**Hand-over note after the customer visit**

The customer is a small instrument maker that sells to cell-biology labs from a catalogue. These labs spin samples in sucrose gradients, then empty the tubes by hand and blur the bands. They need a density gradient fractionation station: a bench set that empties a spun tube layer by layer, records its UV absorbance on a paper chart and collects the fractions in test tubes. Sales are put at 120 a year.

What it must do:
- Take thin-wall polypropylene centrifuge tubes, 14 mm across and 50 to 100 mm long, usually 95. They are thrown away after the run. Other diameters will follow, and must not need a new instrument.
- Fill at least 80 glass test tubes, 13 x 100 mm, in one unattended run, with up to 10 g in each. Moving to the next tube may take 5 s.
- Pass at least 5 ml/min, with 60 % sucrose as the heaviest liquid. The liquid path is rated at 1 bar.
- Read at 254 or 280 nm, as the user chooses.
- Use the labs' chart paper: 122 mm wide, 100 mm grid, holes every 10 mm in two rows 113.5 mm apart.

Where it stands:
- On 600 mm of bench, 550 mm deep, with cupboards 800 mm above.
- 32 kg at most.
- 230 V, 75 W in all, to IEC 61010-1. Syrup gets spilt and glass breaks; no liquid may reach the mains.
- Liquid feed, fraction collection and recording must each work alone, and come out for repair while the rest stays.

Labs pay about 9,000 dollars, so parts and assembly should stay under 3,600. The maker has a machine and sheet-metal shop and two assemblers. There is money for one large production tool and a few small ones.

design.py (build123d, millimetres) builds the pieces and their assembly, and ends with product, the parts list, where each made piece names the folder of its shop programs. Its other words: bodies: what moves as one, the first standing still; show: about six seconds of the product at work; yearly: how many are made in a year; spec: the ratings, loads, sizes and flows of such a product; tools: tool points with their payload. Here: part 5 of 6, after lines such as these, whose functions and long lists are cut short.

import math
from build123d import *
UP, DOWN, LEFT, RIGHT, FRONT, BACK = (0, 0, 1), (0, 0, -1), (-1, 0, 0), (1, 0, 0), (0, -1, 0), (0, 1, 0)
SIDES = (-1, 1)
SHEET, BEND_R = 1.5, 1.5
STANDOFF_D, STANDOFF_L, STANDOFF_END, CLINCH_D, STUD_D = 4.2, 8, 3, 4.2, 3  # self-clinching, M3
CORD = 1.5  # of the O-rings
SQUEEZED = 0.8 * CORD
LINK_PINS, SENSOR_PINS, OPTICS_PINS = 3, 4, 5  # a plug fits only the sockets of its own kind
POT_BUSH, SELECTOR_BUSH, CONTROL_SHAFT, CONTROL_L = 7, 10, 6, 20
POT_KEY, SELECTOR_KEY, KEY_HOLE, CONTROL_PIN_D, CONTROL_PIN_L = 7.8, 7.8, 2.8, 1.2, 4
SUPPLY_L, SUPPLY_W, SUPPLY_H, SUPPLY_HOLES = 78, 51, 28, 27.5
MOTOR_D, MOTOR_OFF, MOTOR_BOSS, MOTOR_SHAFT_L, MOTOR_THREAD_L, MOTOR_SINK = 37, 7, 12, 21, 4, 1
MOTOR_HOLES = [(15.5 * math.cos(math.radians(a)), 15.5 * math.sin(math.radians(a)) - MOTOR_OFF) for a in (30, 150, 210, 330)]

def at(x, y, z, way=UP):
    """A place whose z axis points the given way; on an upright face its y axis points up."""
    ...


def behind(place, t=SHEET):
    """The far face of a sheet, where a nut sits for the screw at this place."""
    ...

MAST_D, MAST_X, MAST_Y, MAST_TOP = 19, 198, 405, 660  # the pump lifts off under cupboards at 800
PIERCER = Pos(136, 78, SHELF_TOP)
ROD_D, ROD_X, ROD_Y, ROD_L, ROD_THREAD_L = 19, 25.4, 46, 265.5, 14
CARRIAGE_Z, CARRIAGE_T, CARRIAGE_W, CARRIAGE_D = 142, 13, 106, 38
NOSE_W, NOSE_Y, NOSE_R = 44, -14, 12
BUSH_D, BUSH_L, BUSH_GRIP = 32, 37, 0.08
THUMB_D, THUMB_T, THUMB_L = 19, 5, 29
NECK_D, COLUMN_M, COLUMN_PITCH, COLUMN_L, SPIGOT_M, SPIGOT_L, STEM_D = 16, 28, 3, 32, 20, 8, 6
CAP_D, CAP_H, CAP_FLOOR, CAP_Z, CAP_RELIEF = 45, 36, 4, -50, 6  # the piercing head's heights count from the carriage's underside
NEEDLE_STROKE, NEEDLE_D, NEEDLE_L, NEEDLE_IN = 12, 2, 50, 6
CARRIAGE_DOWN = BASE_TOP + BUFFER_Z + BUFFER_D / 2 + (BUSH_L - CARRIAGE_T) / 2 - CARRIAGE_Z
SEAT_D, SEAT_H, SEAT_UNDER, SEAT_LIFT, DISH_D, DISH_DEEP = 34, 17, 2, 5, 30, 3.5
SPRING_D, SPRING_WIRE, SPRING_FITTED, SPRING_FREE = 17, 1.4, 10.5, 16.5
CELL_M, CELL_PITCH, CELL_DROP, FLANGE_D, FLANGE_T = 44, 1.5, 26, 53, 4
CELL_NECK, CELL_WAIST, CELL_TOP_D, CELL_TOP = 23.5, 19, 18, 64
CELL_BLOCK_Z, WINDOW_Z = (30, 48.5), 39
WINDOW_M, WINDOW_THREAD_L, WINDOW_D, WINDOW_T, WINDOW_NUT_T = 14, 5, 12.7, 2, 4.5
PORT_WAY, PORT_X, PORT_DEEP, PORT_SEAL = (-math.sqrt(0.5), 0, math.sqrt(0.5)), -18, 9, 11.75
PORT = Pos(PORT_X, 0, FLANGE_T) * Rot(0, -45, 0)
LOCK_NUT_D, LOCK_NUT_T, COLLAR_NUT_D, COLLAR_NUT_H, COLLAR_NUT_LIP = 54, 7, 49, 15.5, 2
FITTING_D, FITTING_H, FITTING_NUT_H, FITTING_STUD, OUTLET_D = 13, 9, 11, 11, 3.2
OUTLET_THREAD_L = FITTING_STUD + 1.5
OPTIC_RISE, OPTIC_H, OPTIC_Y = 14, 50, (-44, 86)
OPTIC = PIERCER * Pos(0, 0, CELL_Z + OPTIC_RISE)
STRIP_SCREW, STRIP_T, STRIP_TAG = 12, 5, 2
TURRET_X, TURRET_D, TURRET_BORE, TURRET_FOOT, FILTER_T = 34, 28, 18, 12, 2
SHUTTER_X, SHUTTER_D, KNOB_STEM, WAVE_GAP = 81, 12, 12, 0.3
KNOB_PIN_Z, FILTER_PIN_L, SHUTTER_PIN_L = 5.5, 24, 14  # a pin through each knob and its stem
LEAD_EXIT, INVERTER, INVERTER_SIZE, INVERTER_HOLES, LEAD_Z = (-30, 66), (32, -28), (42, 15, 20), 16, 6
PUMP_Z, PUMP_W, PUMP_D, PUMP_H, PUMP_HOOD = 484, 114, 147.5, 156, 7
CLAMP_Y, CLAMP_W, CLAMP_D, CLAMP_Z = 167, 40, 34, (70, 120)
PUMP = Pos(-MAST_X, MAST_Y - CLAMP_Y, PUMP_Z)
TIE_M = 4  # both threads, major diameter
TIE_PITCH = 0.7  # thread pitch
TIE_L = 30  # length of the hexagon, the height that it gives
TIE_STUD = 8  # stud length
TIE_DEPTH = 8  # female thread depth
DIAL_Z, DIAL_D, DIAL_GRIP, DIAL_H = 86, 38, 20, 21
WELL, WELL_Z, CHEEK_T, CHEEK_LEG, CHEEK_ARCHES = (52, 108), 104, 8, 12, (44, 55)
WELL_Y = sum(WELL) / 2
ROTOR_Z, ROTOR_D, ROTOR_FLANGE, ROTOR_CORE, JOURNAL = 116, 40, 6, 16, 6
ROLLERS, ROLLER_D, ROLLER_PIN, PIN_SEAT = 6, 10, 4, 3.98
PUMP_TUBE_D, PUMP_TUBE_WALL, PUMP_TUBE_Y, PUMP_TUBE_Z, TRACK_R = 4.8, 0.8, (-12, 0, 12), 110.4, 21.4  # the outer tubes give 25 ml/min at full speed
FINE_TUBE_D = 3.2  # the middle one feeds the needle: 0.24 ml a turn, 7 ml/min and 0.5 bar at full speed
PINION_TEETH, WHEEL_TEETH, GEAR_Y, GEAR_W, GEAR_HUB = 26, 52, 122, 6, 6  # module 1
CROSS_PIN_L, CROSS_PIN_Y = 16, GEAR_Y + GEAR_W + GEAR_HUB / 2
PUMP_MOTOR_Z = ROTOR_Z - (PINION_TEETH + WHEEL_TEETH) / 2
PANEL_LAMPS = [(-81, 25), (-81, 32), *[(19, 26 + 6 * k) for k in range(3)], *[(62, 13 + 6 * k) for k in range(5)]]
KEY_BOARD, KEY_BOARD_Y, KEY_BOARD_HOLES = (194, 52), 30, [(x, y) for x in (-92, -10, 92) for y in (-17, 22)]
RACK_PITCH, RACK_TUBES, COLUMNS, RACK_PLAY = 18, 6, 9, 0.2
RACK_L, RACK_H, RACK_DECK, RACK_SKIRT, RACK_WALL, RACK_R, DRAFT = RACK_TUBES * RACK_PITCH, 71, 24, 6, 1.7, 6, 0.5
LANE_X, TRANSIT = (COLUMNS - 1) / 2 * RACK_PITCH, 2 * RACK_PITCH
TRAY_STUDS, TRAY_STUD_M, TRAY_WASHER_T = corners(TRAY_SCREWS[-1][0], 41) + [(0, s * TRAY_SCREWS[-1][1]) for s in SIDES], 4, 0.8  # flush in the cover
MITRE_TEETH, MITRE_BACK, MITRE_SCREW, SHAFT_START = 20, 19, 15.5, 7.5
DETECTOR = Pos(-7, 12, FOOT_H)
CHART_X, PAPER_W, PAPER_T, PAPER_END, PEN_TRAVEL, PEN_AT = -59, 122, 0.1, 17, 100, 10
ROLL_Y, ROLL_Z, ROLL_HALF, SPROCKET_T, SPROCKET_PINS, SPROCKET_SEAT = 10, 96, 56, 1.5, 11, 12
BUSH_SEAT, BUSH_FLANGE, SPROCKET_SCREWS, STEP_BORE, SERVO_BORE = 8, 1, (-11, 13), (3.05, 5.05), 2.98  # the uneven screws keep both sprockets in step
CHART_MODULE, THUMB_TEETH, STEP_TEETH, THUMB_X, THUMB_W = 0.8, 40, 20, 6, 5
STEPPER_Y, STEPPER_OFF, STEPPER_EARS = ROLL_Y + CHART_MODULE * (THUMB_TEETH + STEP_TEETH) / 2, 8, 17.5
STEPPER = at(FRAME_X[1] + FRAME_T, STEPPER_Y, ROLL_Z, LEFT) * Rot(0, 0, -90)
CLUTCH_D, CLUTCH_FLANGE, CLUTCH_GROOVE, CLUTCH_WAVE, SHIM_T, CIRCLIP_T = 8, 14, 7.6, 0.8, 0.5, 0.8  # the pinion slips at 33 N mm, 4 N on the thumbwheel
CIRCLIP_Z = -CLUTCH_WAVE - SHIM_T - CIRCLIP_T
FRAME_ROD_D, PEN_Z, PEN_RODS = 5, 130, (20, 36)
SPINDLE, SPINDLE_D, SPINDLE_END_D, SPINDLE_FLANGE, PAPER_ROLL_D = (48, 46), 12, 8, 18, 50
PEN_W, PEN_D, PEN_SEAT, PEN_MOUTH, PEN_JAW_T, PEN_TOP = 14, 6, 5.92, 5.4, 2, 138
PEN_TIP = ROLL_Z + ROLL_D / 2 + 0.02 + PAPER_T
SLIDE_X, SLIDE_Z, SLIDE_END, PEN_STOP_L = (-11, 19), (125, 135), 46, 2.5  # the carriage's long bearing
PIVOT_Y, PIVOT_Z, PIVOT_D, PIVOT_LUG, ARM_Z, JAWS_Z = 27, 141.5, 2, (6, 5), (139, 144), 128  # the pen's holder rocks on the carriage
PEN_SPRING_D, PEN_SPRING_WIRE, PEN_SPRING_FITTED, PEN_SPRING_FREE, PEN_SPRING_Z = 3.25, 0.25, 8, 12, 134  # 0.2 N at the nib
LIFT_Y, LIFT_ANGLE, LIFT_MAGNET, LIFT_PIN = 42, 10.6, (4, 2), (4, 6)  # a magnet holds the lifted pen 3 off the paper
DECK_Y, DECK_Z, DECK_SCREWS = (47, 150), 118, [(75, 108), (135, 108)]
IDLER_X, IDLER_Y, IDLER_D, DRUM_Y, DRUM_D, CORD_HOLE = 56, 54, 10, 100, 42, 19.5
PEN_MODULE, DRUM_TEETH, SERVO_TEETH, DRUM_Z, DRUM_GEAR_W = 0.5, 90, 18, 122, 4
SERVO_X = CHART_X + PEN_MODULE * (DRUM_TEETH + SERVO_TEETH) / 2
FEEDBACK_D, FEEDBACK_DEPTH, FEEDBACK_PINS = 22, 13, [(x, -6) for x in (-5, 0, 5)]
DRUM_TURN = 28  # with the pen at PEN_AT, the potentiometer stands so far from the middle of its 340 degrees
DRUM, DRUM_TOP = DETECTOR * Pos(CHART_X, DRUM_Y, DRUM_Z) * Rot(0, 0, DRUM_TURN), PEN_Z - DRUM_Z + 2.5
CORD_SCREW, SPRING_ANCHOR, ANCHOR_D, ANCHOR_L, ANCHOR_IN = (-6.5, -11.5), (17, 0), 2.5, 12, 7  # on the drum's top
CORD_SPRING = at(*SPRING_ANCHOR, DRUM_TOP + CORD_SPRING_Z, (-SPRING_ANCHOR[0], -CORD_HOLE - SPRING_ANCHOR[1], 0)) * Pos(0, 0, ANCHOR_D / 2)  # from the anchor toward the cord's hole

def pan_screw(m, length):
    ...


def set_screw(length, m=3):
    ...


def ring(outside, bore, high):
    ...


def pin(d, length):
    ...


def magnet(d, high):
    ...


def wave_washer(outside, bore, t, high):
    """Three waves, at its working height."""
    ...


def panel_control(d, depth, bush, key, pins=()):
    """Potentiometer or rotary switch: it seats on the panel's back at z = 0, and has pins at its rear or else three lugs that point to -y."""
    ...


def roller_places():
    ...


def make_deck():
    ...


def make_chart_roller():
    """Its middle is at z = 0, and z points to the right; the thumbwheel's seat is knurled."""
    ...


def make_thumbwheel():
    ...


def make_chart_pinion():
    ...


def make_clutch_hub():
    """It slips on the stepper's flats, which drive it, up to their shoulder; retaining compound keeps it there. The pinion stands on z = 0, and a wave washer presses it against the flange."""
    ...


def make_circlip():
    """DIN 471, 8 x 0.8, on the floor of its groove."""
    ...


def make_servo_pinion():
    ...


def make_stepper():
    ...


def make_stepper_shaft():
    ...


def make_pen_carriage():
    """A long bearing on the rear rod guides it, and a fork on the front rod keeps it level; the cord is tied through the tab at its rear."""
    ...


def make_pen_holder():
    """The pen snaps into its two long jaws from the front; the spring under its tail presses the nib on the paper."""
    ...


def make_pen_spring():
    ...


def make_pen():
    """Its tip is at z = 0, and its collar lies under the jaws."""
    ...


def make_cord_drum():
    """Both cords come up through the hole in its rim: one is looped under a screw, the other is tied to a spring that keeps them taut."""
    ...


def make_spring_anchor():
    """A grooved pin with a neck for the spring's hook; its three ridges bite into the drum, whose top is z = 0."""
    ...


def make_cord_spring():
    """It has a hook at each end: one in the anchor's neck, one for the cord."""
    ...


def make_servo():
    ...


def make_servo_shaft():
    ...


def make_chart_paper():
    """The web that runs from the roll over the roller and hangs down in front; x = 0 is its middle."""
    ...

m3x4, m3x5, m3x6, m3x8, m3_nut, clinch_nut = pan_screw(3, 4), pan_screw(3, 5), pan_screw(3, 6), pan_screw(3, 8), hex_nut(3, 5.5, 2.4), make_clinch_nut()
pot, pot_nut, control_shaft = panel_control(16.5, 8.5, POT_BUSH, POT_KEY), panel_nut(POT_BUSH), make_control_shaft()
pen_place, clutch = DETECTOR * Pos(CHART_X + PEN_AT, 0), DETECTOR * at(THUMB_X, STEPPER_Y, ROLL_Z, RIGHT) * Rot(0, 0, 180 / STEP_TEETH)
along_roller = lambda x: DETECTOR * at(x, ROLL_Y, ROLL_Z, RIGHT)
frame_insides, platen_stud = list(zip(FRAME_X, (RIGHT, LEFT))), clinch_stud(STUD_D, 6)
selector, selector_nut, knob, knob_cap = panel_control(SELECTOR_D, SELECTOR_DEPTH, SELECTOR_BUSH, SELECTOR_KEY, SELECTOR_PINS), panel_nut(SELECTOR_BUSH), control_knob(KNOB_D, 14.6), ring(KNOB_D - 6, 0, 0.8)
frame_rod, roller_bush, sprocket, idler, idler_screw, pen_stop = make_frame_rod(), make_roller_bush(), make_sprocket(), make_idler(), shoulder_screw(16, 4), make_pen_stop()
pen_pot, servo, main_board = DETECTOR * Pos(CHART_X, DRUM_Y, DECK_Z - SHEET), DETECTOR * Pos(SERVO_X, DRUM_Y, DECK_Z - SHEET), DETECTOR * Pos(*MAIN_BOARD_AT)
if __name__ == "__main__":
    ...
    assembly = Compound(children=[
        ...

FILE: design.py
        *[DETECTOR * at(x, ROLL_Y, ROLL_Z, way) * roller_bush for x, way in frame_insides],  # Roller bush
        along_roller(CHART_X) * make_chart_roller(),  # Chart roller-1
        *[along_roller(CHART_X + x) * sprocket for x in (-ROLL_HALF - SPROCKET_T, ROLL_HALF)],  # Sprocket
        *[DETECTOR * at(CHART_X + end * (ROLL_HALF + SPROCKET_T), ROLL_Y + y, ROLL_Z, (end, 0, 0)) * m3x6 for end in SIDES for y in SPROCKET_SCREWS],  # Sprocket screw
        along_roller(THUMB_X) * make_thumbwheel(),  # Thumbwheel-1
        DETECTOR * STEPPER * make_stepper(),  # Chart stepper-1
        DETECTOR * STEPPER * Rot(0, 0, -180 / STEP_TEETH) * make_stepper_shaft(),  # Chart stepper shaft-1
        *[DETECTOR * STEPPER * at(s * STEPPER_EARS, -STEPPER_OFF, -0.8, DOWN) * m3x5 for s in SIDES],  # Stepper screw
        clutch * make_clutch_hub(),  # Clutch hub-1
        clutch * make_chart_pinion(),  # Chart pinion-1
        clutch * Pos(0, 0, -CLUTCH_WAVE) * wave_washer(CLUTCH_FLANGE, CLUTCH_D + 0.2, 0.15, CLUTCH_WAVE),  # Clutch washer-1
        clutch * Pos(0, 0, -CLUTCH_WAVE - SHIM_T) * ring(CLUTCH_FLANGE, CLUTCH_D + 0.05, SHIM_T),  # Clutch shim-1
        clutch * Pos(0, 0, CIRCLIP_Z) * make_circlip(),  # Clutch circlip-1
        DETECTOR * at(CHART_X - PAPER_W / 2, *SPINDLE, RIGHT) * ring(PAPER_ROLL_D, SPINDLE_D + 0.08, PAPER_W),  # Chart roll-1
        DETECTOR * Pos(CHART_X, 0) * make_chart_paper(),  # Chart paper-1
        pen_place * make_pen_carriage(),  # Pen carriage-1
        pen_place * make_pen_holder(),  # Pen holder-1
        pen_place * at(-PEN_W / 2, PIVOT_Y, PIVOT_Z, RIGHT) * pin(PIVOT_D, PEN_W),  # Pen pivot-1
        pen_place * Pos(0, PEN_RODS[1], PEN_SPRING_Z) * make_pen_spring(),  # Pen spring-1
        pen_place * Pos(0, LIFT_Y, SLIDE_Z[1] - LIFT_MAGNET[1]) * magnet(*LIFT_MAGNET),  # Lift magnet-1
        pen_place * Pos(0, LIFT_Y, ARM_Z[1] - LIFT_PIN[1]) * pin(*LIFT_PIN),  # Lift pin-1
        pen_place * Pos(0, ROLL_Y, PEN_TIP) * make_pen(),  # Pen-1
        *[DETECTOR * at(CHART_X + s * PEN_TRAVEL / 2 + end, PEN_RODS[1], PEN_Z, (s, 0, 0)) * pen_stop for s, end in zip(SIDES, SLIDE_X)],  # Pen stop
        DETECTOR * make_deck(),  # Deck-1
        *[DETECTOR * at(x, y, z, way) * Pos(0, 0, SHEET) * clinch_nut for x, way in frame_insides for y, z in DECK_SCREWS],  # Deck nut
        *[DETECTOR * Pos(CHART_X + s * IDLER_X, IDLER_Y, DECK_Z) * idler for s in SIDES],  # Idler
        *[DETECTOR * Pos(CHART_X + s * IDLER_X, IDLER_Y, DECK_Z) * idler_screw for s in SIDES],  # Idler screw
        *[DETECTOR * behind(Pos(CHART_X + s * IDLER_X, IDLER_Y, DECK_Z)) * m3_nut for s in SIDES],  # Idler nut

        pen_pot * panel_control(FEEDBACK_D, FEEDBACK_DEPTH, SELECTOR_BUSH, SELECTOR_KEY, FEEDBACK_PINS),  # Pen potentiometer-1
        pen_pot * selector_nut,  # Pen potentiometer nut-1
        pen_pot * Rot(0, 0, DRUM_TURN) * control_shaft,  # Pen potentiometer shaft-1
        DRUM * make_cord_drum(),  # Cord drum-1
        DRUM * at(0, 1.5 + 6, 13, BACK) * set_screw(6),  # Drum screw-1
        DRUM * Pos(*CORD_SCREW, DRUM_TOP) * m3x6,  # Cord screw-1
        DRUM * Pos(*SPRING_ANCHOR, DRUM_TOP) * make_spring_anchor(),  # Spring anchor-1
        DRUM * CORD_SPRING * make_cord_spring(),  # Cord spring-1
        servo * make_servo(),  # Pen motor-1
        servo * make_servo_shaft(),  # Pen motor shaft-1
        *[servo * Pos(0, s * 4.5, SHEET) * pan_screw(1.6, 3) for s in SIDES],  # Pen motor screw
        DETECTOR * Pos(SERVO_X, DRUM_Y, DRUM_Z) * Rot(0, 0, 180 / SERVO_TEETH) * make_servo_pinion(),  # Servo pinion-1
    ])


def made(folder, material, finish, **more):
    return {"folder": folder, "material": material, "finish": finish, **more}


def bought(name, material, finish, grams, **more):
    return {"bought": name, "material": material, "finish": finish, "grams": grams, **more}


def standard(name):
    return {"bought": name}


def thread(male, d, pitch, start, end):
    return {"male": male, "d": d, "pitch": pitch, "from": list(start), "to": list(end)}


def axial(male, d, pitch, z0, z1):
    return thread(male, d, pitch, (0, 0, z0), (0, 0, z1))


def copies(name, last, first=1):
    return [f"{name}-{k}" for k in range(first, last + 1)]


def put(names, way=None, travel=40, **more):
    """One step of assembly; a bare name stands for its first copy."""
    names = [n if n[0] == "@" or n[-1].isdigit() else f"{n}-1" for n in ([names] if isinstance(names, str) else names)]
    return {"put": names, **({"from": list(way), "travel": travel} if way else {}), **more}


def group(name, *steps):
    return {"group": name, "steps": list(steps)}


def earthing(unit):
    """The stud's seat is masked from the paint, and the toothed washer bites on bare metal."""
    return [put(f"{unit} earth stud", BACK, 15), *[put(f"{unit} earth {piece}", FRONT) for piece in ("washer-1", "tag-1", "nut-1", "tag-2", "nut-2")]]


def cover_screws(unit):
    """A toothed washer under each head bites through the paint, and earths the cover."""
    return [put(copies(f"{unit} cover {piece}", last, last - 1), way) for last, way in ((2, LEFT), (4, RIGHT)) for piece in ("washer", "screw")]


def mains(unit):
    return {f"{unit} inlet": bought(INLET, "pa6", BLACK, 27), f"{unit} mains rocker": bought(INLET, "pa6", BLACK, 1.5), f"{unit} earth stud": standard("STUD M4x12"),
            f"{unit} earth washer": bought("toothed lock washer M4, DIN 6798 A", "spring steel", "zinc steel", 0.1),
            f"{unit} earth tag": bought("insulated earth ring tag for an M4 stud, crimped on 0.75 mm2 wire", "copper, tinned", "tinned", 0.6),
            f"{unit} earth nut": standard("ISO4032 M4"), f"{unit} cover washer": LOCK_WASHER}


def port(name, pins):
    return {f"{name} socket": bought(f"keyed {pins}-pin panel socket, snap-in, 12 mm hole", "pa6", BLACK, 4), f"{name} plug": bought(f"keyed {pins}-pin cable plug", "pvc", BLACK, 5)}


def cross_pin(length):
    return bought(f"slotted spring pin ISO 8752 2 x {length}, heavy duty, 2.82 kN", "spring steel", "oiled spring steel", round(0.015 * length, 2), flexible=True)


def members(steps):
    """All copies that these steps put in."""
    return [n for s in steps for n in (members(s["steps"]) if "group" in s else s["put"]) if n[0] != "@"]


def joined(names, to, how):
    return [[n, to, how] for n in names]


def paired(names, others, how):
    return [[a, b, how] for a, b in zip(names, others)]


def point(frame, *p):
    return [round(v, 3) for v in (frame * Pos(*p)).position]


def joint(name, kind, on, place, axis, **more):
    return {"name": name, "type": kind, "on": on, "moves": name, "at": place, "axis": list(axis), **more}


ALUMINIUM, STEEL, STAINLESS, ACETAL = "aluminium 6061-T6", "steel DC01", "stainless steel 303", "acetal (POM)"
BLACK, WHITE, RED, CASE_PAINT = "#1c1d20 plastic", "#f2f1ea plastic", "#d8382c plastic", "#b9ae7c paint"
CLINCH_NUT = standard("CLINCH M3")
FOOT = bought("rubber foot 18 x 10, screw hole M3", "rubber", "black rubber", 3)
INLET = "mains inlet IEC 60320 C14, 250 V, with two-pole switch and 1 A fuse in its drawer, snap-in"
SUPPLY = bought("enclosed power supply 12 V 25 W, 2.1 A, 78 x 51 x 28", "aluminium", "aluminium", 170,
                threads=[thread(False, 3, 0.5, (s * SUPPLY_HOLES, 0, 0), (s * SUPPLY_HOLES, 0, 3)) for s in SIDES])
LOCK_WASHER = bought("toothed lock washer M3, DIN 6798 A", "spring steel", "zinc steel", 0.05)
SPACER = bought("round spacer M3 x 6, bore 3.2, outside 6, nylon", "pa6", WHITE, 0.14)
ROCKER = "rectangular rocker switch 21 x 15, cut-out 19.2 x 13, 1-pole, 250 V 6 A"
SLIDE_SWITCH = bought("slide switch, 2 poles, 3 positions, snap-in, 30 V 3 A", "pa6", BLACK, 3)
PILOT_LAMP = bought("LED pilot lamp 12 V, snap-in, 6.5 mm hole", "pc", "#22302a plastic", 1)
POT = "panel potentiometer 10k linear, M7 bush, 6 mm D shaft"
MOTOR_THREADS = [thread(False, 3, 0.5, (x, y, 0), (x, y, -MOTOR_THREAD_L)) for x, y in MOTOR_HOLES]

LAMINATE = "#b4b1b9 paint"
DOWEL = bought("beech joining dowel 8 x 30", "beech", "beech", 1)
shelf = {
    "pieces": {
        "Shelf board": made("shelf_board", "plywood", LAMINATE),
        "Left side": made("left_side", "plywood", LAMINATE),
        "Right side": made("right_side", "plywood", LAMINATE),
        "Rear brace": made("rear_brace", "plywood", LAMINATE),
        "Shelf dowel": DOWEL,
        "Brace dowel": DOWEL,
        "Brace screw": standard("WOOD 4x50"),
        "Shelf screw": standard("WOOD 4x50"),
        "Screw cap": bought("self-adhesive screw cover cap 12 x 1", "abs", "#d6d4dc plastic", 0.1),
        "Mast socket": made("mast_socket", ALUMINIUM, "black anodised aluminium"),
        "Mast": made("mast", STAINLESS, "stainless steel"),
        "Mast washer": bought("large or penny washer ISO7093 M8, 24 x 2, zinc steel", "mild steel", "zinc steel", 6.2),
        "Mast bolt": standard("ISO4762 M8x40"),
    },
    "joins": [
        *joined(copies("Shelf dowel", 8), "Shelf board-1", "glue"), *joined(copies("Brace dowel", 4), "Rear brace-1", "glue"),
        *joined(copies("Shelf dowel", 4) + copies("Brace dowel", 2), "Left side-1", "glue"),
        *joined(copies("Shelf dowel", 8, 5) + copies("Brace dowel", 4, 3), "Right side-1", "glue"),
        *joined(copies("Screw cap", 2), "Left side-1", "glue"), *joined(copies("Screw cap", 4, 3), "Right side-1", "glue"),
    ],
    "order": [
        put("Left side"), put(copies("Shelf dowel", 4) + copies("Brace dowel", 2), RIGHT), put(["Shelf board", "Rear brace"], RIGHT),
        put(copies("Shelf dowel", 8, 5) + copies("Brace dowel", 4, 3), RIGHT), put("Right side", RIGHT),
        put(["Brace screw-1", *copies("Shelf screw", 2)], LEFT, 60), put(["Brace screw-2", *copies("Shelf screw", 4, 3)], RIGHT, 60),
        put(copies("Screw cap", 2), LEFT, 10), put(copies("Screw cap", 4, 3), RIGHT, 10),
        put(copies("Mast socket", 2), UP, 70), put(copies("Mast", 2), UP, 70), put(copies("Mast washer", 2), DOWN, 20), put(copies("Mast bolt", 2), DOWN, 50),
    ],
}

SATIN = "#d9d9dc anodised aluminium"
NEEDLE_AXIS = point(PIERCER, 0, 0, CARRIAGE_Z)
CAP_OFF = -(CAP_Z + CAP_H + COLUMN_L + 1)
piercer_moving = {
    "carriage": ["Carriage-1", *copies("Carriage bush", 2), "Bush screw-1", *copies("Thumbscrew", 2), "Centre column-1", "Bottom holder-1", "Seat spring-1", "Seat keeper-1"],
    "needle feed": ["Bottom cap-1"],
    "needle": ["Needle hub-1", "Needle-1", "Luer washer-1", "Luer fitting-1", "Luer elbow-1"],
    "septum seat": ["Septum seat-1", "Septum-1"],
}
piercer = {
    "pieces": {
        "Piercer base": made("piercer_base", ALUMINIUM, "#e4e2e6 paint"),
        "Piercer foot": FOOT,
        "Piercer foot screw": standard("ISO7045 M3x8"),
        "Name plate": made("name_plate", "aluminium 5052-H32", "#55606e anodised aluminium"),
        "Guide rod": made("guide_rod", STAINLESS, "stainless steel"),
        "Buffer pin": standard("ISO2338 4x16"),
        "Buffer": bought("rubber sleeve 8 x 3.8 x 7", "rubber", "black rubber", 0.3),
        "Base screw": standard("ISO10642 M6x20"),
        "Top plate": made("top_plate", ALUMINIUM, SATIN),
        "Top plate screw": standard("ISO10642 M6x16"),
        "Carriage": made("carriage", ALUMINIUM, SATIN, threads=[thread(False, 5, 0.8, (x, y, CARRIAGE_T / 2), (end, y, CARRIAGE_T / 2))
                                                                for x, end, y in ((NOSE_W / 2, NECK_D / 2, 0), *[(s * CARRIAGE_W / 2, s * (ROD_X + BUSH_D / 2), ROD_Y) for s in SIDES])]),
        "Carriage bush": made("carriage_bush", ACETAL, BLACK),
        "Bush screw": standard("ISO4026 M5x10"),
        "Thumbscrew": made("thumbscrew", STAINLESS, "stainless steel", threads=[axial(True, 5, 0.8, 0, THUMB_L - 6)]),
        "Centre column": made("centre_column", ACETAL, BLACK, threads=[axial(True, COLUMN_M, COLUMN_PITCH, -COLUMN_L, 0), axial(True, SPIGOT_M, 1.5, CARRIAGE_T, CARRIAGE_T + SPIGOT_L)]),
        "Bottom cap": made("bottom_cap", ACETAL, BLACK, threads=[axial(False, COLUMN_M, COLUMN_PITCH, CAP_H, CAP_FLOOR + CAP_RELIEF)]),
        "Needle hub": made("needle_hub", "stainless steel 316", "stainless steel"),
        "Needle": bought("pencil-point needle 2 x 50 with two 0.8 side ports", "stainless steel 316", "stainless steel", 0.6),
        "Luer washer": bought("ptfe washer M4, 4.3 x 9 x 0.8", "ptfe", WHITE, 0.09),
        "Luer elbow": bought("male Luer lock elbow with barb for 1.6 mm bore", "PP", WHITE, 0.5),
        "Luer fitting": bought("female Luer lock fitting with M4 stud", "stainless steel 316", "stainless steel", 3, threads=[axial(True, 4, 0.7, 0, 6)]),
        "Bottom holder": made("bottom_holder", ACETAL, BLACK, threads=[axial(False, SPIGOT_M, 1.5, 0, SPIGOT_L)]),
        "Seat spring": made("seat_spring", "stainless steel 304", "stainless steel"),
        "Septum seat": made("septum_seat", ACETAL, BLACK),
        "Seat keeper": standard("ISO7045 M3x8"),
        "Septum": made("septum", "rubber", "white rubber"),  # styrene-butadiene
        "Centrifuge tube": bought("thin-wall centrifuge tube 14 x 95", "PP", "clear", 2, prop=True),
        "Cell body": made("cell_body", ACETAL, BLACK, threads=[
            axial(True, CELL_M, CELL_PITCH, -CELL_DROP, -3), axial(False, 6, 1, CELL_TOP - SQUEEZED, CELL_TOP - OUTLET_THREAD_L), thread(False, 6, 1, point(PORT, 0, 0, 0), point(PORT, 0, 0, -PORT_DEEP)),
            *[thread(False, WINDOW_M, 1, (s * CELL_NECK / 2, 0, WINDOW_Z), (s * (CELL_NECK / 2 - WINDOW_THREAD_L), 0, WINDOW_Z)) for s in SIDES]]),
        "Locking nut": made("locking_nut", ACETAL, BLACK, threads=[axial(False, CELL_M, CELL_PITCH, 0, LOCK_NUT_T)]),
        "Collar": made("collar", "rubber EPDM", "black rubber"),
        "Collar ring": made("collar_ring", ACETAL, BLACK),
        "Collar nut": made("collar_nut", ACETAL, BLACK, threads=[axial(False, CELL_M, CELL_PITCH, COLLAR_NUT_H, COLLAR_NUT_LIP + 3)]),
        "Window": bought("fused silica window 12.7 x 2", "glass", "clear", 0.6),
        **{name: {"bought": f"ORING {bore}x{CORD}", "material": "rubber EPDM"} for name, bore in (("Window seal", 10.5), ("Port seal", 2), ("Connector seal", 6))},
        "Aperture": made("aperture", ALUMINIUM, "black anodised aluminium"),
        "Window ring": made("window_ring", ALUMINIUM, "black anodised aluminium"),
        "Window nut": made("window_nut", ACETAL, BLACK, threads=[axial(True, WINDOW_M, 1, 0, WINDOW_NUT_T)]),
        "Port plug": made("port_plug", ACETAL, BLACK, threads=[axial(True, 6, 1, 0.5 - PORT_DEEP, 2)]),
        "Lead connector": made("lead_connector", ACETAL, RED, threads=[axial(True, 6, 1, -FITTING_STUD, -1.5), axial(True, 8, 1, FITTING_H + 1.5, FITTING_H + 7)]),
        "Ferrule": made("ferrule", "PTFE", WHITE),
        "Connector nut": made("connector_nut", ACETAL, BLACK, threads=[axial(False, 8, 1, 0, 7)]),
    },
    "bodies": piercer_moving,
    "joins": [
        *joined(copies("Piercer foot", 4), "Shelf board-1", "rests"), ["Name plate-1", "Piercer base-1", "glue"],
        *joined(copies("Carriage bush", 2), "Carriage-1", "press"), ["Needle-1", "Needle hub-1", "solder"],  # silver solder
        *paired(copies("Buffer pin", 2), copies("Guide rod", 2), "press"), *paired(copies("Buffer", 2), copies("Buffer pin", 2), "press"),
        ["Septum-1", "Septum seat-1", "press"], ["Luer elbow-1", "Luer fitting-1", "press"],
    ],
    "joints": [
        joint("carriage", "slide", "frame", point(PIERCER, 0, ROD_Y, CARRIAGE_Z), UP, range=[CARRIAGE_DOWN, 70.8], holds_by=["Thumbscrew-1", "Guide rod-2"]),
        joint("needle feed", "screw", "carriage", NEEDLE_AXIS, UP, pitch=COLUMN_PITCH, range=[360 * CAP_OFF / COLUMN_PITCH, 360 * NEEDLE_STROKE / COLUMN_PITCH], comes_out=True),
        joint("needle", "slide", "carriage", NEEDLE_AXIS, UP, range=[CAP_OFF, NEEDLE_STROKE], comes_out=True),
        joint("septum seat", "slide", "carriage", NEEDLE_AXIS, UP, range=[-SEAT_UNDER, SEAT_LIFT], after={"carriage": -40}),
    ],
    "stops": [
        {"joint": "carriage", "at": CARRIAGE_DOWN, "between": ["Carriage bush-1", "Buffer-1"]},
        {"joint": "needle", "at": NEEDLE_STROKE, "between": ["Needle hub-1", "Centre column-1"]},
        {"joint": "septum seat", "at": -SEAT_UNDER, "between": ["Septum seat-1", "Bottom holder-1"]},
        {"joint": "septum seat", "at": SEAT_LIFT, "between": ["Septum seat-1", "Seat keeper-1"]},
    ],
    "followers": [{"joint": "needle", "between": ["Needle hub-1", "Bottom cap-1"], "toward": -1}],
    "springs": [{"copy": "Seat spring-1", "from": ["carriage", point(PIERCER, 0, 0, CARRIAGE_Z + CARRIAGE_T + SPIGOT_L)],
                 "to": ["septum seat", point(PIERCER, 0, 0, CARRIAGE_Z + CARRIAGE_T + SPIGOT_L + SPRING_FITTED)]}],
    "order": [
        group("carriage", put("Carriage"), put(copies("Carriage bush", 2), UP), put("Bush screw", LEFT, 20)),
        group("needle", put("Needle hub"), put("Needle", UP, 20)),
        group("piercing head", put("Bottom cap"), put("@needle", UP, 50), put("Luer washer", DOWN, 20), put("Luer fitting", DOWN, 20), put("Centre column", UP, 90), put("Bottom holder", UP, 40),
              put("Seat spring", UP), put("Septum seat", UP), put("Seat keeper", BACK, 15), put("Septum", UP, 20), put("Luer elbow", DOWN, 20)),
        group("flow cell", put("Cell body"),
              *[put(name, way, 20) for k, way, gland in ((1, LEFT, "Aperture"), (2, RIGHT, "Window ring")) for name in (f"Window-{k}", f"Window seal-{k}", gland, f"Window nut-{k}")],
              put("Port seal", PORT_WAY, 20), put("Port plug", PORT_WAY, 20), put("Connector seal", UP, 20), put("Lead connector", UP, 20), put("Ferrule", UP, 20), put("Connector nut", UP, 20)),
        group("top plate", put("Top plate"), put("@flow cell", UP, 50), put("Locking nut", DOWN), put("Collar", DOWN), put("Collar ring", DOWN), put("Collar nut", DOWN)),
        group("piercer", put("Piercer base"), put(copies("Piercer foot", 4), DOWN), put(copies("Piercer foot screw", 4), DOWN), put("Name plate", UP),
              put(copies("Guide rod", 2), UP), put(copies("Base screw", 2), DOWN), put(copies("Buffer pin", 2), BACK, 20), put(copies("Buffer", 2), BACK, 20),
              put("@carriage", UP, 180), put("Thumbscrew-1", RIGHT),
              put("@piercing head", FRONT, 60), put("Thumbscrew-2", RIGHT), put("Centrifuge tube", UP, 120), put("@top plate", UP, 60), put(copies("Top plate screw", 2), UP)),
        put("@piercer", UP, 80),
    ],
}

CREAM, FILTER_TURN = "#e9ecdc paint", [-0.6, 90.6]
floor_steps = lambda last: [put(copies(f"Optic floor {piece}", last, last - 1), DOWN) for piece in ("washer", "screw")]
optical = {
    "pieces": {
        "Sample block": made("sample_block", ALUMINIUM, CREAM),
        "Lamp block": made("lamp_block", ALUMINIUM, CREAM),
        "Reference block": made("reference_block", ALUMINIUM, CREAM),
        "Cell clamp": made("cell_clamp", ALUMINIUM, "aluminium"),
        "Cell clamp screw": standard("ISO4762 M3x20"),
        "Sample floor": made("sample_floor", "aluminium 5052-H32", CREAM),
        "Lamp floor": made("lamp_floor", "aluminium 5052-H32", CREAM),
        "Reference floor": made("reference_floor", "aluminium 5052-H32", CREAM),
        "Optic floor screw": standard("ISO7045 M3x6"),
        "Optic floor washer": LOCK_WASHER,
        "Block pin": standard("ISO2338 4x12"),
        "Seam plug": bought("blind-mate panel plug, 8 ways, 50 V 1 A, snap-in, cut-out 18 x 9", "pa66", BLACK, 3),
        "Seam socket": bought("blind-mate panel socket, 8 ways, 50 V 1 A, snap-in, cut-out 18 x 9", "pa66", BLACK, 2.5),
        "Tag strip": bought("terminal strip, two solder tags, M3 inserts 24 apart", "pa66", BLACK, 2, threads=[thread(False, 3, 0.5, (0, s * STRIP_SCREW, 0), (0, s * STRIP_SCREW, STRIP_T)) for s in SIDES]),
        "Side screw": {**standard("ISO10642 M3x8"), "finish": "stainless steel"},
        "Ground washer": LOCK_WASHER,
        "Ground tag": bought("solder tag M3, tail bent up 90 deg", "brass, tinned", "tinned", 0.1),
        "Ground nut": standard("ISO4032 M3"),
        "Latch clip": made("latch_clip", ACETAL, WHITE),
        "Clip screw": {**standard("ISO10642 M3x10"), "finish": "stainless steel"},
        "Photodiode": bought("UV silicon photodiode, TO-5, quartz window", "steel", "steel", 1),
        "Diode sleeve": made("diode_sleeve", "phenolic laminate", "#5a3a22 plastic"),
        "Filter turret": made("filter_turret", "brass C360", "brass"),
        "Short filter": bought("interference filter 254 nm, 8 x 2", "glass", "clear", 0.3),
        "Long filter": bought("phosphor converter and filter 280 nm, 8 x 2", "glass", "clear", 0.3),
        "Wave washer": bought("wave spring washer for bearing 624, 12.6 x 10 x 0.2, 15 N", "spring steel", "bright steel", 0.07, flexible=True),
        "Filter stop": standard("ISO2338 3x6"),
        "Filter knob": made("filter_knob", ACETAL, BLACK),
        "Filter knob pin": cross_pin(FILTER_PIN_L),
        "Shutter": made("shutter", "brass C360", "brass"),
        "Shutter knob": made("shutter_knob", ACETAL, BLACK),
        "Shutter knob pin": cross_pin(SHUTTER_PIN_L),
        "Mercury lamp": bought("low-pressure mercury lamp 254 nm, 2 W, on a tapped base", "glass", "clear", 9, threads=[axial(False, 3, 0.5, 0, 5)]),
        "Lamp screw": standard("ISO7045 M3x6"),
        "Preamp standoff": standard("STANDOFF M3x8"),
        "Preamp board": made("preamp_board", "FR4", "green plastic"),
        "Preamp screw": standard("ISO7045 M3x6"),
        "Strain relief": bought("strain relief bushing, hole 10 x 9, round cord 5", "pa6", BLACK, 0.95),
        "Lamp inverter": bought("potted lamp inverter 12 V 3 W, 42 x 15 x 20, with 3 kV silicone leads", "abs", BLACK, 24, threads=[thread(False, 3, 0.5, (s * INVERTER_HOLES, 0, 0), (s * INVERTER_HOLES, 0, 5)) for s in SIDES]),
        "Inverter screw": standard("ISO7045 M3x6"),
    },
    "bodies": {
        "filter": ["Filter turret-1", *copies("Short filter", 2), *copies("Long filter", 2), "Filter knob-1", "Filter knob pin-1"],
        "shutter": ["Shutter-1", "Shutter knob-1", "Shutter knob pin-1"],
    },
    "joins": [
        *joined([*copies("Block pin", 4), "Filter stop-1"], "Lamp block-1", "press"), *joined(copies("Short filter", 2) + copies("Long filter", 2), "Filter turret-1", "glue"),
        *joined(copies("Seam plug", 2), "Lamp block-1", "snap"), *paired(copies("Seam socket", 2), ["Sample block-1", "Reference block-1"], "snap"),
        *paired(copies("Photodiode", 2), copies("Diode sleeve", 2), "glue"), *paired(copies("Diode sleeve", 2), ["Sample block-1", "Reference block-1"], "glue"),
        ["Cell clamp-1", "Cell body-1", "clamp"], ["Filter knob pin-1", "Filter turret-1", "press"], ["Shutter knob pin-1", "Shutter-1", "press"],
        *paired(["Sample block-1", "Reference block-1"] * 2, copies("Latch clip", 4), "snap"),
        *joined(copies("Preamp standoff", 2), "Lamp floor-1", "press"), ["Strain relief-1", "Sample floor-1", "snap"],
    ],
    "joints": [
        joint("filter", "hinge", "frame", point(OPTIC, TURRET_X, 0, OPTIC_H), UP, range=FILTER_TURN, holds_by=["Wave washer-1", "Filter knob-1"]),
        joint("shutter", "hinge", "frame", point(OPTIC, SHUTTER_X, 0, OPTIC_H), UP, holds_by=["Wave washer-2", "Shutter knob-1"]),
    ],
    "stops": [{"joint": "filter", "at": end, "between": ["Filter knob-1", "Filter stop-1"]} for end in FILTER_TURN],
    "order": [
        group("filter turret", put("Filter turret"), put("Short filter-1", RIGHT, 15), put("Short filter-2", LEFT, 15), put("Long filter-1", BACK, 15), put("Long filter-2", FRONT, 15)),
        group("lamp floor", put("Lamp floor"), put(copies("Preamp standoff", 2), DOWN, 15), put("Preamp board", UP), put(copies("Preamp screw", 2), UP),
              put("Mercury lamp", UP), put("Lamp screw", DOWN), put("Lamp inverter", UP), put(copies("Inverter screw", 2), DOWN)),
        group("lamp block", put("Lamp block"), put([*copies("Block pin", 2), "Seam plug-1"], LEFT, 20), put([*copies("Block pin", 4, 3), "Seam plug-2"], RIGHT, 20), put("@filter turret", DOWN, 70),
              put(["Filter stop", "Wave washer-1"], UP, 20), put("Filter knob", UP, 20), put("Filter knob pin", BACK, 30), put("@lamp floor", DOWN, 50), *floor_steps(4),
              put(copies("Latch clip", 2), FRONT, 20), put(copies("Clip screw", 4), FRONT, 20), put(copies("Latch clip", 4, 3), BACK, 20), put(copies("Clip screw", 8, 5), BACK, 20)),
        *[group(f"diode {k}", put(f"Diode sleeve-{k}"), put(f"Photodiode-{k}", way, 15)) for k, way in ((1, LEFT), (2, RIGHT))],
        group("sample block", put("Sample block"), put("@diode 1", RIGHT, 30), put("Tag strip", DOWN, 50), put(copies("Side screw", 3), LEFT, 20),
              *[put(f"Ground {piece}", path=[[6, 0, 0], [0, 0, -40]]) for piece in ("washer", "tag", "nut")], put("Seam socket-1", RIGHT, 20),
              put("Sample floor", DOWN), *floor_steps(2), put("Strain relief", DOWN, 15)),
        group("reference block", put("Reference block"), put("@diode 2", LEFT, 40), put("Shutter", DOWN, 70), put("Wave washer-2", UP, 20), put("Shutter knob", UP, 20),
              put("Shutter knob pin", BACK, 20), put("Seam socket-2", LEFT, 20), put("Reference floor", DOWN), *floor_steps(6)),
        put("@lamp block", RIGHT, 50), put("Cell clamp", LEFT, 30), put(copies("Cell clamp screw", 2), LEFT, 30), put("@sample block", LEFT, 50), put("@reference block", RIGHT, 50),
    ],
}

PUMP_GEAR_MOTOR = "gear motor 37 mm, 12 V, 60 rpm, 0.5 N m, encoder"
pump_order = [
    group("pump rotor", put("Pump rotor"), *[put(f"Pump roller-{k + 1}", (-math.cos(a), 0, math.sin(a)), 30) for k in range(ROLLERS) for a in [math.radians(30 + 360 / ROLLERS * k)]],
          put(copies("Roller pin", ROLLERS), FRONT, 70), put(["Rotor bearing outer ring-1", "Rotor bearing inner ring-1"], FRONT),
          put(["Rotor bearing outer ring-2", "Rotor bearing inner ring-2"], BACK)),
    group("tube bed", put("Tube bed"), put("Bed seal-1", FRONT, 10), put("Bed seal-2", BACK, 10)),
    group("supply hood", put("Supply hood"), put(copies("Hood nut", 2), UP, 10)),
    group("pump head", put("Rear cheek"), put(["Pump motor", "Pump motor shaft"], FRONT), put(copies("Pump motor screw", 4), BACK),
          put("Pump pinion", BACK), put("Pinion screw", UP, 100), put("@pump rotor", FRONT),
          put("@tube bed", FRONT, 70), put(copies("Bed screw", 8, 5), BACK), put("Front cheek", FRONT), put(copies("Bed screw", 4), FRONT),
          put("Pump wheel", BACK), put("Wheel pin", UP, 30), put(copies("Tie", 2), BACK),
          put(copies("Board spacer", 4), FRONT), put("Pump board", FRONT), put(copies("Pump board screw", 4), FRONT)),
    group("pump panel", put("Pump panel"), put(copies("Panel nut", 4), UP, 10), put(["Speed control", "Speed control shaft"], BACK), put("Speed control nut", FRONT), put("Dial", FRONT),
          put([*copies("Pump switch", 2), "Motor fuse", "Full speed button", "Pump lamp"], FRONT)),
    group("shoe", put("Pressure shoe"), put(copies("Gap screw", 2), UP, 60), put("Strike-1", LEFT), put("Strike-2", RIGHT),
          put(copies("Strike screw", 2), LEFT), put(copies("Strike screw", 4, 3), RIGHT)),
    group("pump", put("Pump chassis"), put(copies("Pump foot nut", 2), UP, 10), put("Pump tab nut-1", RIGHT, 10), put("Pump tab nut-2", LEFT, 10),
          put("Mast clamp", BACK), put(copies("Mast clamp screw", 4), FRONT), *earthing("Pump"), put(["Pump inlet", "Pump mains rocker"], BACK), put("Pump socket", BACK),
          put("Pump supply", UP), put(copies("Pump supply screw", 2), DOWN), put("@supply hood", UP, 60), put(copies("Hood washer", 2), DOWN), put(copies("Hood screw", 2), DOWN),
          put("@pump head", UP, 160), put(copies("Cheek screw", 4), DOWN), put(copies("Tie screw", 2), BACK),
          put("@pump panel", FRONT, 60), put(copies("Panel washer", 2), DOWN), put(copies("Panel screw", 2), DOWN), put(copies("Pump foot", 4), DOWN), put(copies("Pump foot screw", 4), DOWN), put("Left pump cover", LEFT, 70), put("Right pump cover", RIGHT, 70),
          *cover_screws("Pump"), put("Drain spout", RIGHT, 20), put([*copies("Pump tube", 2), "Fine pump tube"], UP, 60), put("Tube coupling", RIGHT, 20), put("@shoe", UP, 50),
          put("Bail-1", LEFT), put("Bail-2", RIGHT), put("Latch block-1", LEFT), put("Latch block-2", RIGHT), put(copies("Latch screw", 2), LEFT), put(copies("Latch screw", 4, 3), RIGHT)),
    put("@pump", UP, 180), put("Thumbscrew-3", RIGHT), put("Pump plug", BACK, 30),
]
pump_moving = {
    "pump rotor": ["Pump rotor-1", *copies("Roller pin", ROLLERS), *copies("Rotor bearing inner ring", 2), "Pump wheel-1", "Wheel pin-1"],
    **{f"roller {k}": [name] for k, name in enumerate(copies("Pump roller", ROLLERS), 1)},
    "pump motor": ["Pump motor shaft-1", "Pump pinion-1", "Pinion screw-1"],
    "pump speed": ["Speed control shaft-1", "Dial-1"],
}
pump = {
    "pieces": {
        "Pump chassis": made("pump_chassis", STEEL, "#a29a5e paint"),
        **dict.fromkeys(("Pump tab nut", "Pump foot nut", "Panel nut", "Hood nut"), CLINCH_NUT),
        "Panel screw": standard("ISO7045 M3x6"),
        "Panel washer": LOCK_WASHER,
        "Pump panel": made("pump_panel", STEEL, "#a29a5e paint"),
        "Left pump cover": made("left_pump_cover", "aluminium 5052-H32", "#cfc8c4 paint"),
        "Right pump cover": made("right_pump_cover", "aluminium 5052-H32", "#cfc8c4 paint"),
        "Pump cover screw": standard("ISO7045 M3x6"),
        "Pump foot": FOOT,
        "Pump foot screw": standard("ISO7045 M3x8"),
        "Front cheek": made("front_cheek", ALUMINIUM, "aluminium"),
        "Rear cheek": made("rear_cheek", ALUMINIUM, "aluminium"),
        "Cheek screw": standard("ISO7045 M4x8"),
        "Tie": bought("male-female hexagon standoff M4 x 30 + 8, 7 across flats, brass", "brass", "brass", 10.8,
                      threads=[axial(True, TIE_M, TIE_PITCH, -1.5 * TIE_PITCH, -TIE_STUD), axial(False, TIE_M, TIE_PITCH, TIE_L, TIE_L - TIE_DEPTH)]),
        "Tie screw": standard("ISO7045 M4x8"),
        "Rotor bearing outer ring": standard("BEARING 626"),
        "Rotor bearing inner ring": standard("BEARING 626"),
        "Pump rotor": made("pump_rotor", STAINLESS, "stainless steel"),
        "Pump roller": made("pump_roller", ACETAL, WHITE),
        "Roller pin": standard("ISO2338 4x50"),
        "Pump wheel": made("pump_wheel", ACETAL, WHITE),
        "Wheel pin": cross_pin(CROSS_PIN_L),
        "Pump pinion": made("pump_pinion", "brass C360", "brass"),
        "Pinion screw": standard("ISO4026 M3x4"),
        "Pump motor": bought(PUMP_GEAR_MOTOR, "steel", "zinc steel", 170, threads=MOTOR_THREADS),
        "Pump motor shaft": bought(PUMP_GEAR_MOTOR, "steel", "steel", 7),
        "Pump motor screw": standard("ISO4762 M3x10"),
        "Tube bed": made("tube_bed", ACETAL, WHITE),
        "Bed seal": bought("O-ring cord 1.5, EPDM, cut to 127", "rubber EPDM", "black rubber", 0.3),
        "Drain spout": made("drain_spout", ACETAL, WHITE),
        "Bed screw": standard("ISO4762 M3x16"),
        "Pump tube": bought("two-stop silicone pump tube 4.8 x 3.2", "silicone", "#e8e6dc rubber", 2, tube=PUMP_TUBE_D),
        "Fine pump tube": bought("two-stop silicone pump tube 3.2 x 1.6", "silicone", "#e8e6dc rubber", 1.5, tube=FINE_TUBE_D),
        "Tube coupling": bought("straight barbed coupling for 1.6 mm bore", "PP", WHITE, 0.1),
        "Pressure shoe": made("pressure_shoe", ACETAL, WHITE),
        "Gap screw": made("gap_screw", ACETAL, WHITE, threads=[axial(True, 8, 1.25, 0, 30)]),
        "Strike": made("strike", ALUMINIUM, "aluminium"),
        "Strike screw": standard("ISO4762 M3x12"),
        "Latch block": made("latch_block", ALUMINIUM, "aluminium"),
        "Latch screw": {**standard("ISO4762 M3x16"), "material": "stainless steel 304", "finish": "stainless steel"},  # A2: they lie under the tubes' ends
        "Bail": made("bail", "stainless spring steel 301", "stainless steel", flexible=True),
        "Mast clamp": made("mast_clamp", ALUMINIUM, "black anodised aluminium"),
        "Mast clamp screw": standard("ISO4762 M4x8"),
        "Speed control": bought(POT, "steel", "zinc steel", 6, threads=[axial(True, POT_BUSH, 0.75, 0, 6)]),
        "Speed control nut": bought(POT, "steel", "zinc steel", 0.6, threads=[axial(False, POT_BUSH, 0.75, SHEET, SHEET + 2)]),
        "Speed control shaft": bought(POT, "aluminium", "aluminium", 1.5),
        "Dial": bought("skirted control knob 38, push-on, 6 mm D bore", "abs", "#a08f62 plastic", 9),
        "Pump switch": SLIDE_SWITCH,
        "Motor fuse": bought("panel fuse holder 5 x 20 with 0.5 A slow fuse, snap-in", "pa6", BLACK, 6),
        "Full speed button": bought("push button 30 V 1 A, snap-in, 11 mm hole", "pa6", BLACK, 3),
        "Pump lamp": PILOT_LAMP,
        **mains("Pump"),
        **port("Pump", LINK_PINS),
        "Pump supply": SUPPLY,
        "Pump supply screw": standard("ISO7045 M3x4"),
        "Supply hood": made("supply_hood", "aluminium 5052-H32", "aluminium"),
        "Hood washer": LOCK_WASHER,
        "Hood screw": standard("ISO7045 M3x6"),
        "Pump board": made("pump_board", "FR4", "green plastic"),
        "Board spacer": SPACER,
        "Pump board screw": standard("ISO4762 M3x12"),
    },
    "bodies": {"pump height": [n for n in members(pump_order) if not any(n in body for body in pump_moving.values())], **pump_moving},
    "joins": [
        *joined(copies("Roller pin", ROLLERS) + copies("Rotor bearing inner ring", 2) + ["Wheel pin-1"], "Pump rotor-1", "press"),
        *joined([*copies("Pump tab nut", 2), *copies("Pump foot nut", 2), "Pump earth stud-1"], "Pump chassis-1", "press"), *joined(copies("Panel nut", 4), "Pump panel-1", "press"),
        ["Rotor bearing outer ring-1", "Front cheek-1", "press"], ["Rotor bearing outer ring-2", "Rear cheek-1", "press"],
        ["Dial-1", "Speed control shaft-1", "press"], ["Pump plug-1", "Pump socket-1", "press"],  # knobs and plugs only push on by hand
        *joined([*copies("Pump switch", 2), "Motor fuse-1", "Full speed button-1", "Pump lamp-1"], "Pump panel-1", "snap"),
        *joined(["Pump inlet-1", "Pump socket-1"], "Pump chassis-1", "snap"),
        ["Drain spout-1", "Tube bed-1", "press"], ["Tube coupling-1", "Fine pump tube-1", "press"], *joined(copies("Hood nut", 2), "Supply hood-1", "press"),
        ["Pinion screw-1", "Pump pinion-1", "glue"], *joined(copies("Tie", 2), "Rear cheek-1", "glue"),  # thread lock, which also seals the ties' holes in the well
        *paired(copies("Strike", 2), copies("Bail", 2), "snap"),
    ],
    "joints": [
        joint("pump height", "slide", "frame", point(PUMP, 0, CLAMP_Y, sum(CLAMP_Z) / 2), UP, range=[-144.4, MAST_TOP - PUMP_Z - CLAMP_Z[0]], comes_out=True, holds_by=["Thumbscrew-3", "Mast-1"]),
        joint("pump rotor", "hinge", "pump height", point(PUMP, 0, WELL_Y, ROTOR_Z), BACK),
        *[joint(f"roller {k}", "hinge", "pump rotor", point(PUMP * at(0, WELL_Y, ROTOR_Z, BACK) * p, 0, 0, 0), BACK) for k, p in enumerate(roller_places(), 1)],
        joint("pump motor", "hinge", "pump height", point(PUMP, 0, WELL[1], PUMP_MOTOR_Z), BACK),
        joint("pump speed", "hinge", "pump height", point(PUMP, 0, 0, DIAL_Z), BACK, range=[-180, 120], holds_by=["Speed control shaft-1", "Speed control-1"]),
    ],
    "stops": [{"joint": "pump height", "at": -144.4, "between": ["Right pump cover-1", "Collector cover-1"]}],
    "couples": [{"follows": "pump motor", "drive": "pump rotor", "ratio": -WHEEL_TEETH / PINION_TEETH, "between": ["Pump pinion-1", "Pump wheel-1"]}],
    "drives": [{"joint": "pump rotor", "by": ["Pump motor-1", "Pump motor shaft-1"], "rated": 0.65, "peak": 2.6, "speed": 180}],  # rated: what the fuse carries for good; peak: at the driver's limit
    "order": pump_order,
}

SHUTTLE_GEAR_MOTOR = "gear motor 37 mm, 12 V, 20 rpm, 0.5 N m, encoder"
BLUE = "#4a6fc4 plastic"
RACKS = [*copies("Rack", 15), "Red rack-1"]
tubes_of = lambda k: copies("Test tube", RACK_TUBES * k, RACK_TUBES * (k - 1) + 1)
panel_parts = ["Run key-1", *copies("Key", 3), *copies("Arrow key", 2), *copies("Panel lamp", len(PANEL_LAMPS)), "Display-1"]
# A row: its racks as they push each other, its way, the rack that arrives from the lane, and the finger that shifts them all
ROWS = [(range(7, 0, -1), LEFT, "Red rack-1", "Finger-3"), (range(8, 15), RIGHT, "Rack-15", "Finger-4")]
LANES_RUN = {"left rack": RACK_L - TRANSIT, "right rack": RACK_L - TRANSIT}
SHAFTS = [("shuttle", "Lane shaft-1", RIGHT, (2, 6)), ("left lane shaft", "Lane shaft-2", LEFT, (3, 7)), ("front row shaft", "Row shaft-1", FRONT, (4,)), ("rear row shaft", "Row shaft-2", BACK, (5,))]


def shaft_group(k, name, shaft, out, gears):
    inward, screw_side = tuple(-v for v in out), UP if k <= 2 else DOWN
    steps = [put(f"Bearing block-{k}"), put(shaft, out, 100)]
    for gear, way in zip(gears, (inward, out)):
        steps += [put(f"Mitre gear-{gear}", way, 50), put(f"Mitre screw-{gear}", screw_side, 10)]
    return group(name, *steps, put(f"Finger-{k}", out, 20), put(f"Finger screw-{k}", screw_side, 10))


collector = {
    "pieces": {
        "Collector base": made("collector_base", STEEL, CASE_PAINT),
        **dict.fromkeys(("Collector tab nut", "Collector foot nut", "Roof nut"), CLINCH_NUT),
        "Overlay": made("overlay", "PET", "clear"),
        "Collector cover": made("collector_cover", STEEL, CASE_PAINT),
        "Collector cover screw": standard("ISO7045 M3x6"),
        "Collector foot": FOOT,
        "Collector foot screw": standard("ISO7045 M3x6"),
        "Power switch": bought(ROCKER, "pa66", BLACK, 2.8),
        "Power rocker": bought(ROCKER, "pa66", BLACK, 0.9),
        **mains("Collector"),
        **port("Collector", SENSOR_PINS),
        **port("Collector link", LINK_PINS),
        "Collector supply": SUPPLY,
        "Supply spacer": SPACER,
        "Collector supply screw": standard("ISO7045 M3x10"),
        "Mains roof": made("mains_roof", "aluminium 5052-H32", "aluminium"),
        "Roof washer": LOCK_WASHER,
        "Roof screw": standard("ISO7045 M3x6"),
        "Drip funnel": made("drip_funnel", "PA12", WHITE),
        "Funnel screw": standard("TAPPING 2.9x9.5"),
        "Collector board": made("collector_board", "FR4", "green plastic"),
        "Collector standoff": bought("blind self-clinching standoff M3 x 8", "steel", CASE_PAINT, 0.7, threads=[axial(False, 3, 0.5, STANDOFF_END, STANDOFF_L)]),
        "Collector board screw": standard("ISO7045 M3x6"),
        "Run key": bought("surface-mount tactile switch 6 x 6 x 7, PTS645 type, with red cap 11 x 11", "pa66", RED, 1.2),
        "Key": bought("surface-mount tactile switch 6 x 6 x 7, PTS645 type, with blue cap 11 x 11", "pa66", BLUE, 1.2),

        "Arrow key": bought("surface-mount tactile switch 6 x 6 x 7, PTS645 type, with blue cap 7 x 7", "pa66", BLUE, 0.6),
        "Panel lamp": bought("surface-mount LED with 3 mm light pipe", "pc", "#2a2622 plastic", 0.1),
        "Display": bought("three-digit LED display module 36 x 14, serial input", "pc", "#201c1c plastic", 6),
        "Tray": made("tray", ACETAL, BLACK),
        "Tray screw": {**standard("ISO4762 M5x16"), "finish": "blackened steel"},
        "Tray nut": standard("ISO7040 M5"),
        "Tray seal": bought("closed-cell EPDM sponge cord 3, joined to a ring of 770", "foam", "black rubber", 3),
        "Tray stud": {**standard("STUD M4x16"), "finish": CASE_PAINT},
        "Stud washer": standard("ISO7089 M4"),
        "Stud nut": standard("ISO10511 M4"),
        "Hanger screw": standard("ISO10642 M3x12"),
        "Bearing block": made("bearing_block", ACETAL, WHITE),
        "Lane shaft": made("lane_shaft", STAINLESS, "stainless steel"),
        "Row shaft": made("row_shaft", STAINLESS, "stainless steel"),
        "Mitre gear": bought("mitre gear, module 1, 20 teeth, bore 6", "brass", "brass", 12, threads=[thread(False, 3, 0.5, (0, 3, MITRE_SCREW), (0, 7, MITRE_SCREW))]),
        "Mitre screw": standard("ISO4026 M3x4"),
        "Finger": made("finger", "brass C360", "brass"),
        "Finger screw": standard("ISO4026 M3x4"),
        "Motor bracket": made("motor_bracket", ALUMINIUM, "aluminium"),
        "Shuttle motor": bought(SHUTTLE_GEAR_MOTOR, "steel", "zinc steel", 170, threads=MOTOR_THREADS),
        "Shuttle motor shaft": bought(SHUTTLE_GEAR_MOTOR, "steel", "steel", 7),
        "Shuttle motor screw": standard("ISO4762 M3x8"),
        "Home sensor": bought("potted inductive slot sensor, 5 V, 5 mm slot, IP67, M3 mount", "pc", BLACK, 3, threads=[axial(False, 3, 0.5, 0, -8)]),
        "Rack": made("rack", "PP", "#efe9cf plastic"),
        "Red rack": made("rack", "PP", RED),
        "Rack magnet": standard("MAGNET 5x5"),
        "Test tube": bought("test tube 13 x 100", "glass", "clear", 6.5),
        "Post plate": made("post_plate", STEEL, CASE_PAINT),
        "Post holder": made("post_holder", "PA12", BLACK),
        "Post screw": standard("TAPPING 2.9x13"),
        "Post stay screw": standard("TAPPING 2.9x19"),
        "End sensor": bought("potted omnipolar Hall switch, 5 V, 2 mT, 8 mm barrel", "pc", BLACK, 2),
        "Drop rod": made("drop_rod", STAINLESS, "stainless steel"),
        "Knob nut": standard("ISO4032 M4"),
        "Post knob": bought("knob screw M4 x 16, knob 18", "steel", BLACK, 4, threads=[axial(True, 4, 0.7, 0, 16)]),
        "Drop head": made("drop_head", "PA12", "#a8996a paint"),
        "Drop cap": made("drop_cap", ACETAL, RED),
        "Drop counter": bought("infrared ring sensor 28 x 14 x 9", "pc", BLACK, 5),
        "Head knob": bought("knob screw M4 x 12, knob 12", "steel", BLACK, 2, threads=[axial(True, 4, 0.7, 0, 12)]),
    },
    "bodies": {
        **{name: [shaft, f"Finger-{k}", f"Finger screw-{k}", *[f"Mitre {part}-{g}" for g in gears for part in ("gear", "screw")]] for k, (name, shaft, _, gears) in enumerate(SHAFTS, 1)},
        "shuttle motor": ["Shuttle motor shaft-1", "Mitre gear-1", "Mitre screw-1"],
        **{f"rack {k}": [f"Rack-{k}", *tubes_of(k)] for row, _, _, _ in ROWS for k in row},
        "left rack": ["Rack-15", *tubes_of(15)],
        "right rack": ["Red rack-1", *copies("Rack magnet", 2), *tubes_of(16)],
        "drop head height": ["Drop head-1", "Drop cap-1", "Drop counter-1", "Knob nut-2", "Head knob-1"],
    },
    "joins": [
        *joined(copies("Collector foot", 4), "Shelf board-1", "rests"), ["Overlay-1", "Collector base-1", "glue"],
        *joined(["Power switch-1", "Collector inlet-1", *copies("Collector link socket", 2)], "Collector base-1", "snap"), *joined(copies("Collector socket", 2), "Collector cover-1", "snap"),
        *[join for name in ("Collector", "Collector link") for join in paired(copies(f"{name} plug", 2), copies(f"{name} socket", 2), "press")],
        *joined([*copies("Collector standoff", len(KEY_BOARD_HOLES)), *copies("Collector tab nut", 4), *copies("Collector foot nut", 4), "Collector earth stud-1"], "Collector base-1", "press"),
        *joined(panel_parts, "Collector board-1", "solder"),
        *[[tube, name, "rests"] for k, name in enumerate(RACKS, 1) for tube in tubes_of(k)],
        *joined(copies("Rack magnet", 2), "Red rack-1", "press"), ["End sensor-1", "Post holder-1", "glue"], ["Drop cap-1", "Drop head-1", "press"], ["Drop counter-1", "Drop head-1", "glue"],
        *joined(copies("Tray stud", len(TRAY_STUDS)), "Collector cover-1", "press"), *joined(copies("Roof nut", 2), "Mains roof-1", "press"),
        *paired(copies("Mitre screw", 7), copies("Mitre gear", 7), "glue"), *paired(copies("Finger screw", 4), copies("Finger", 4), "glue"),  # thread lock
    ],
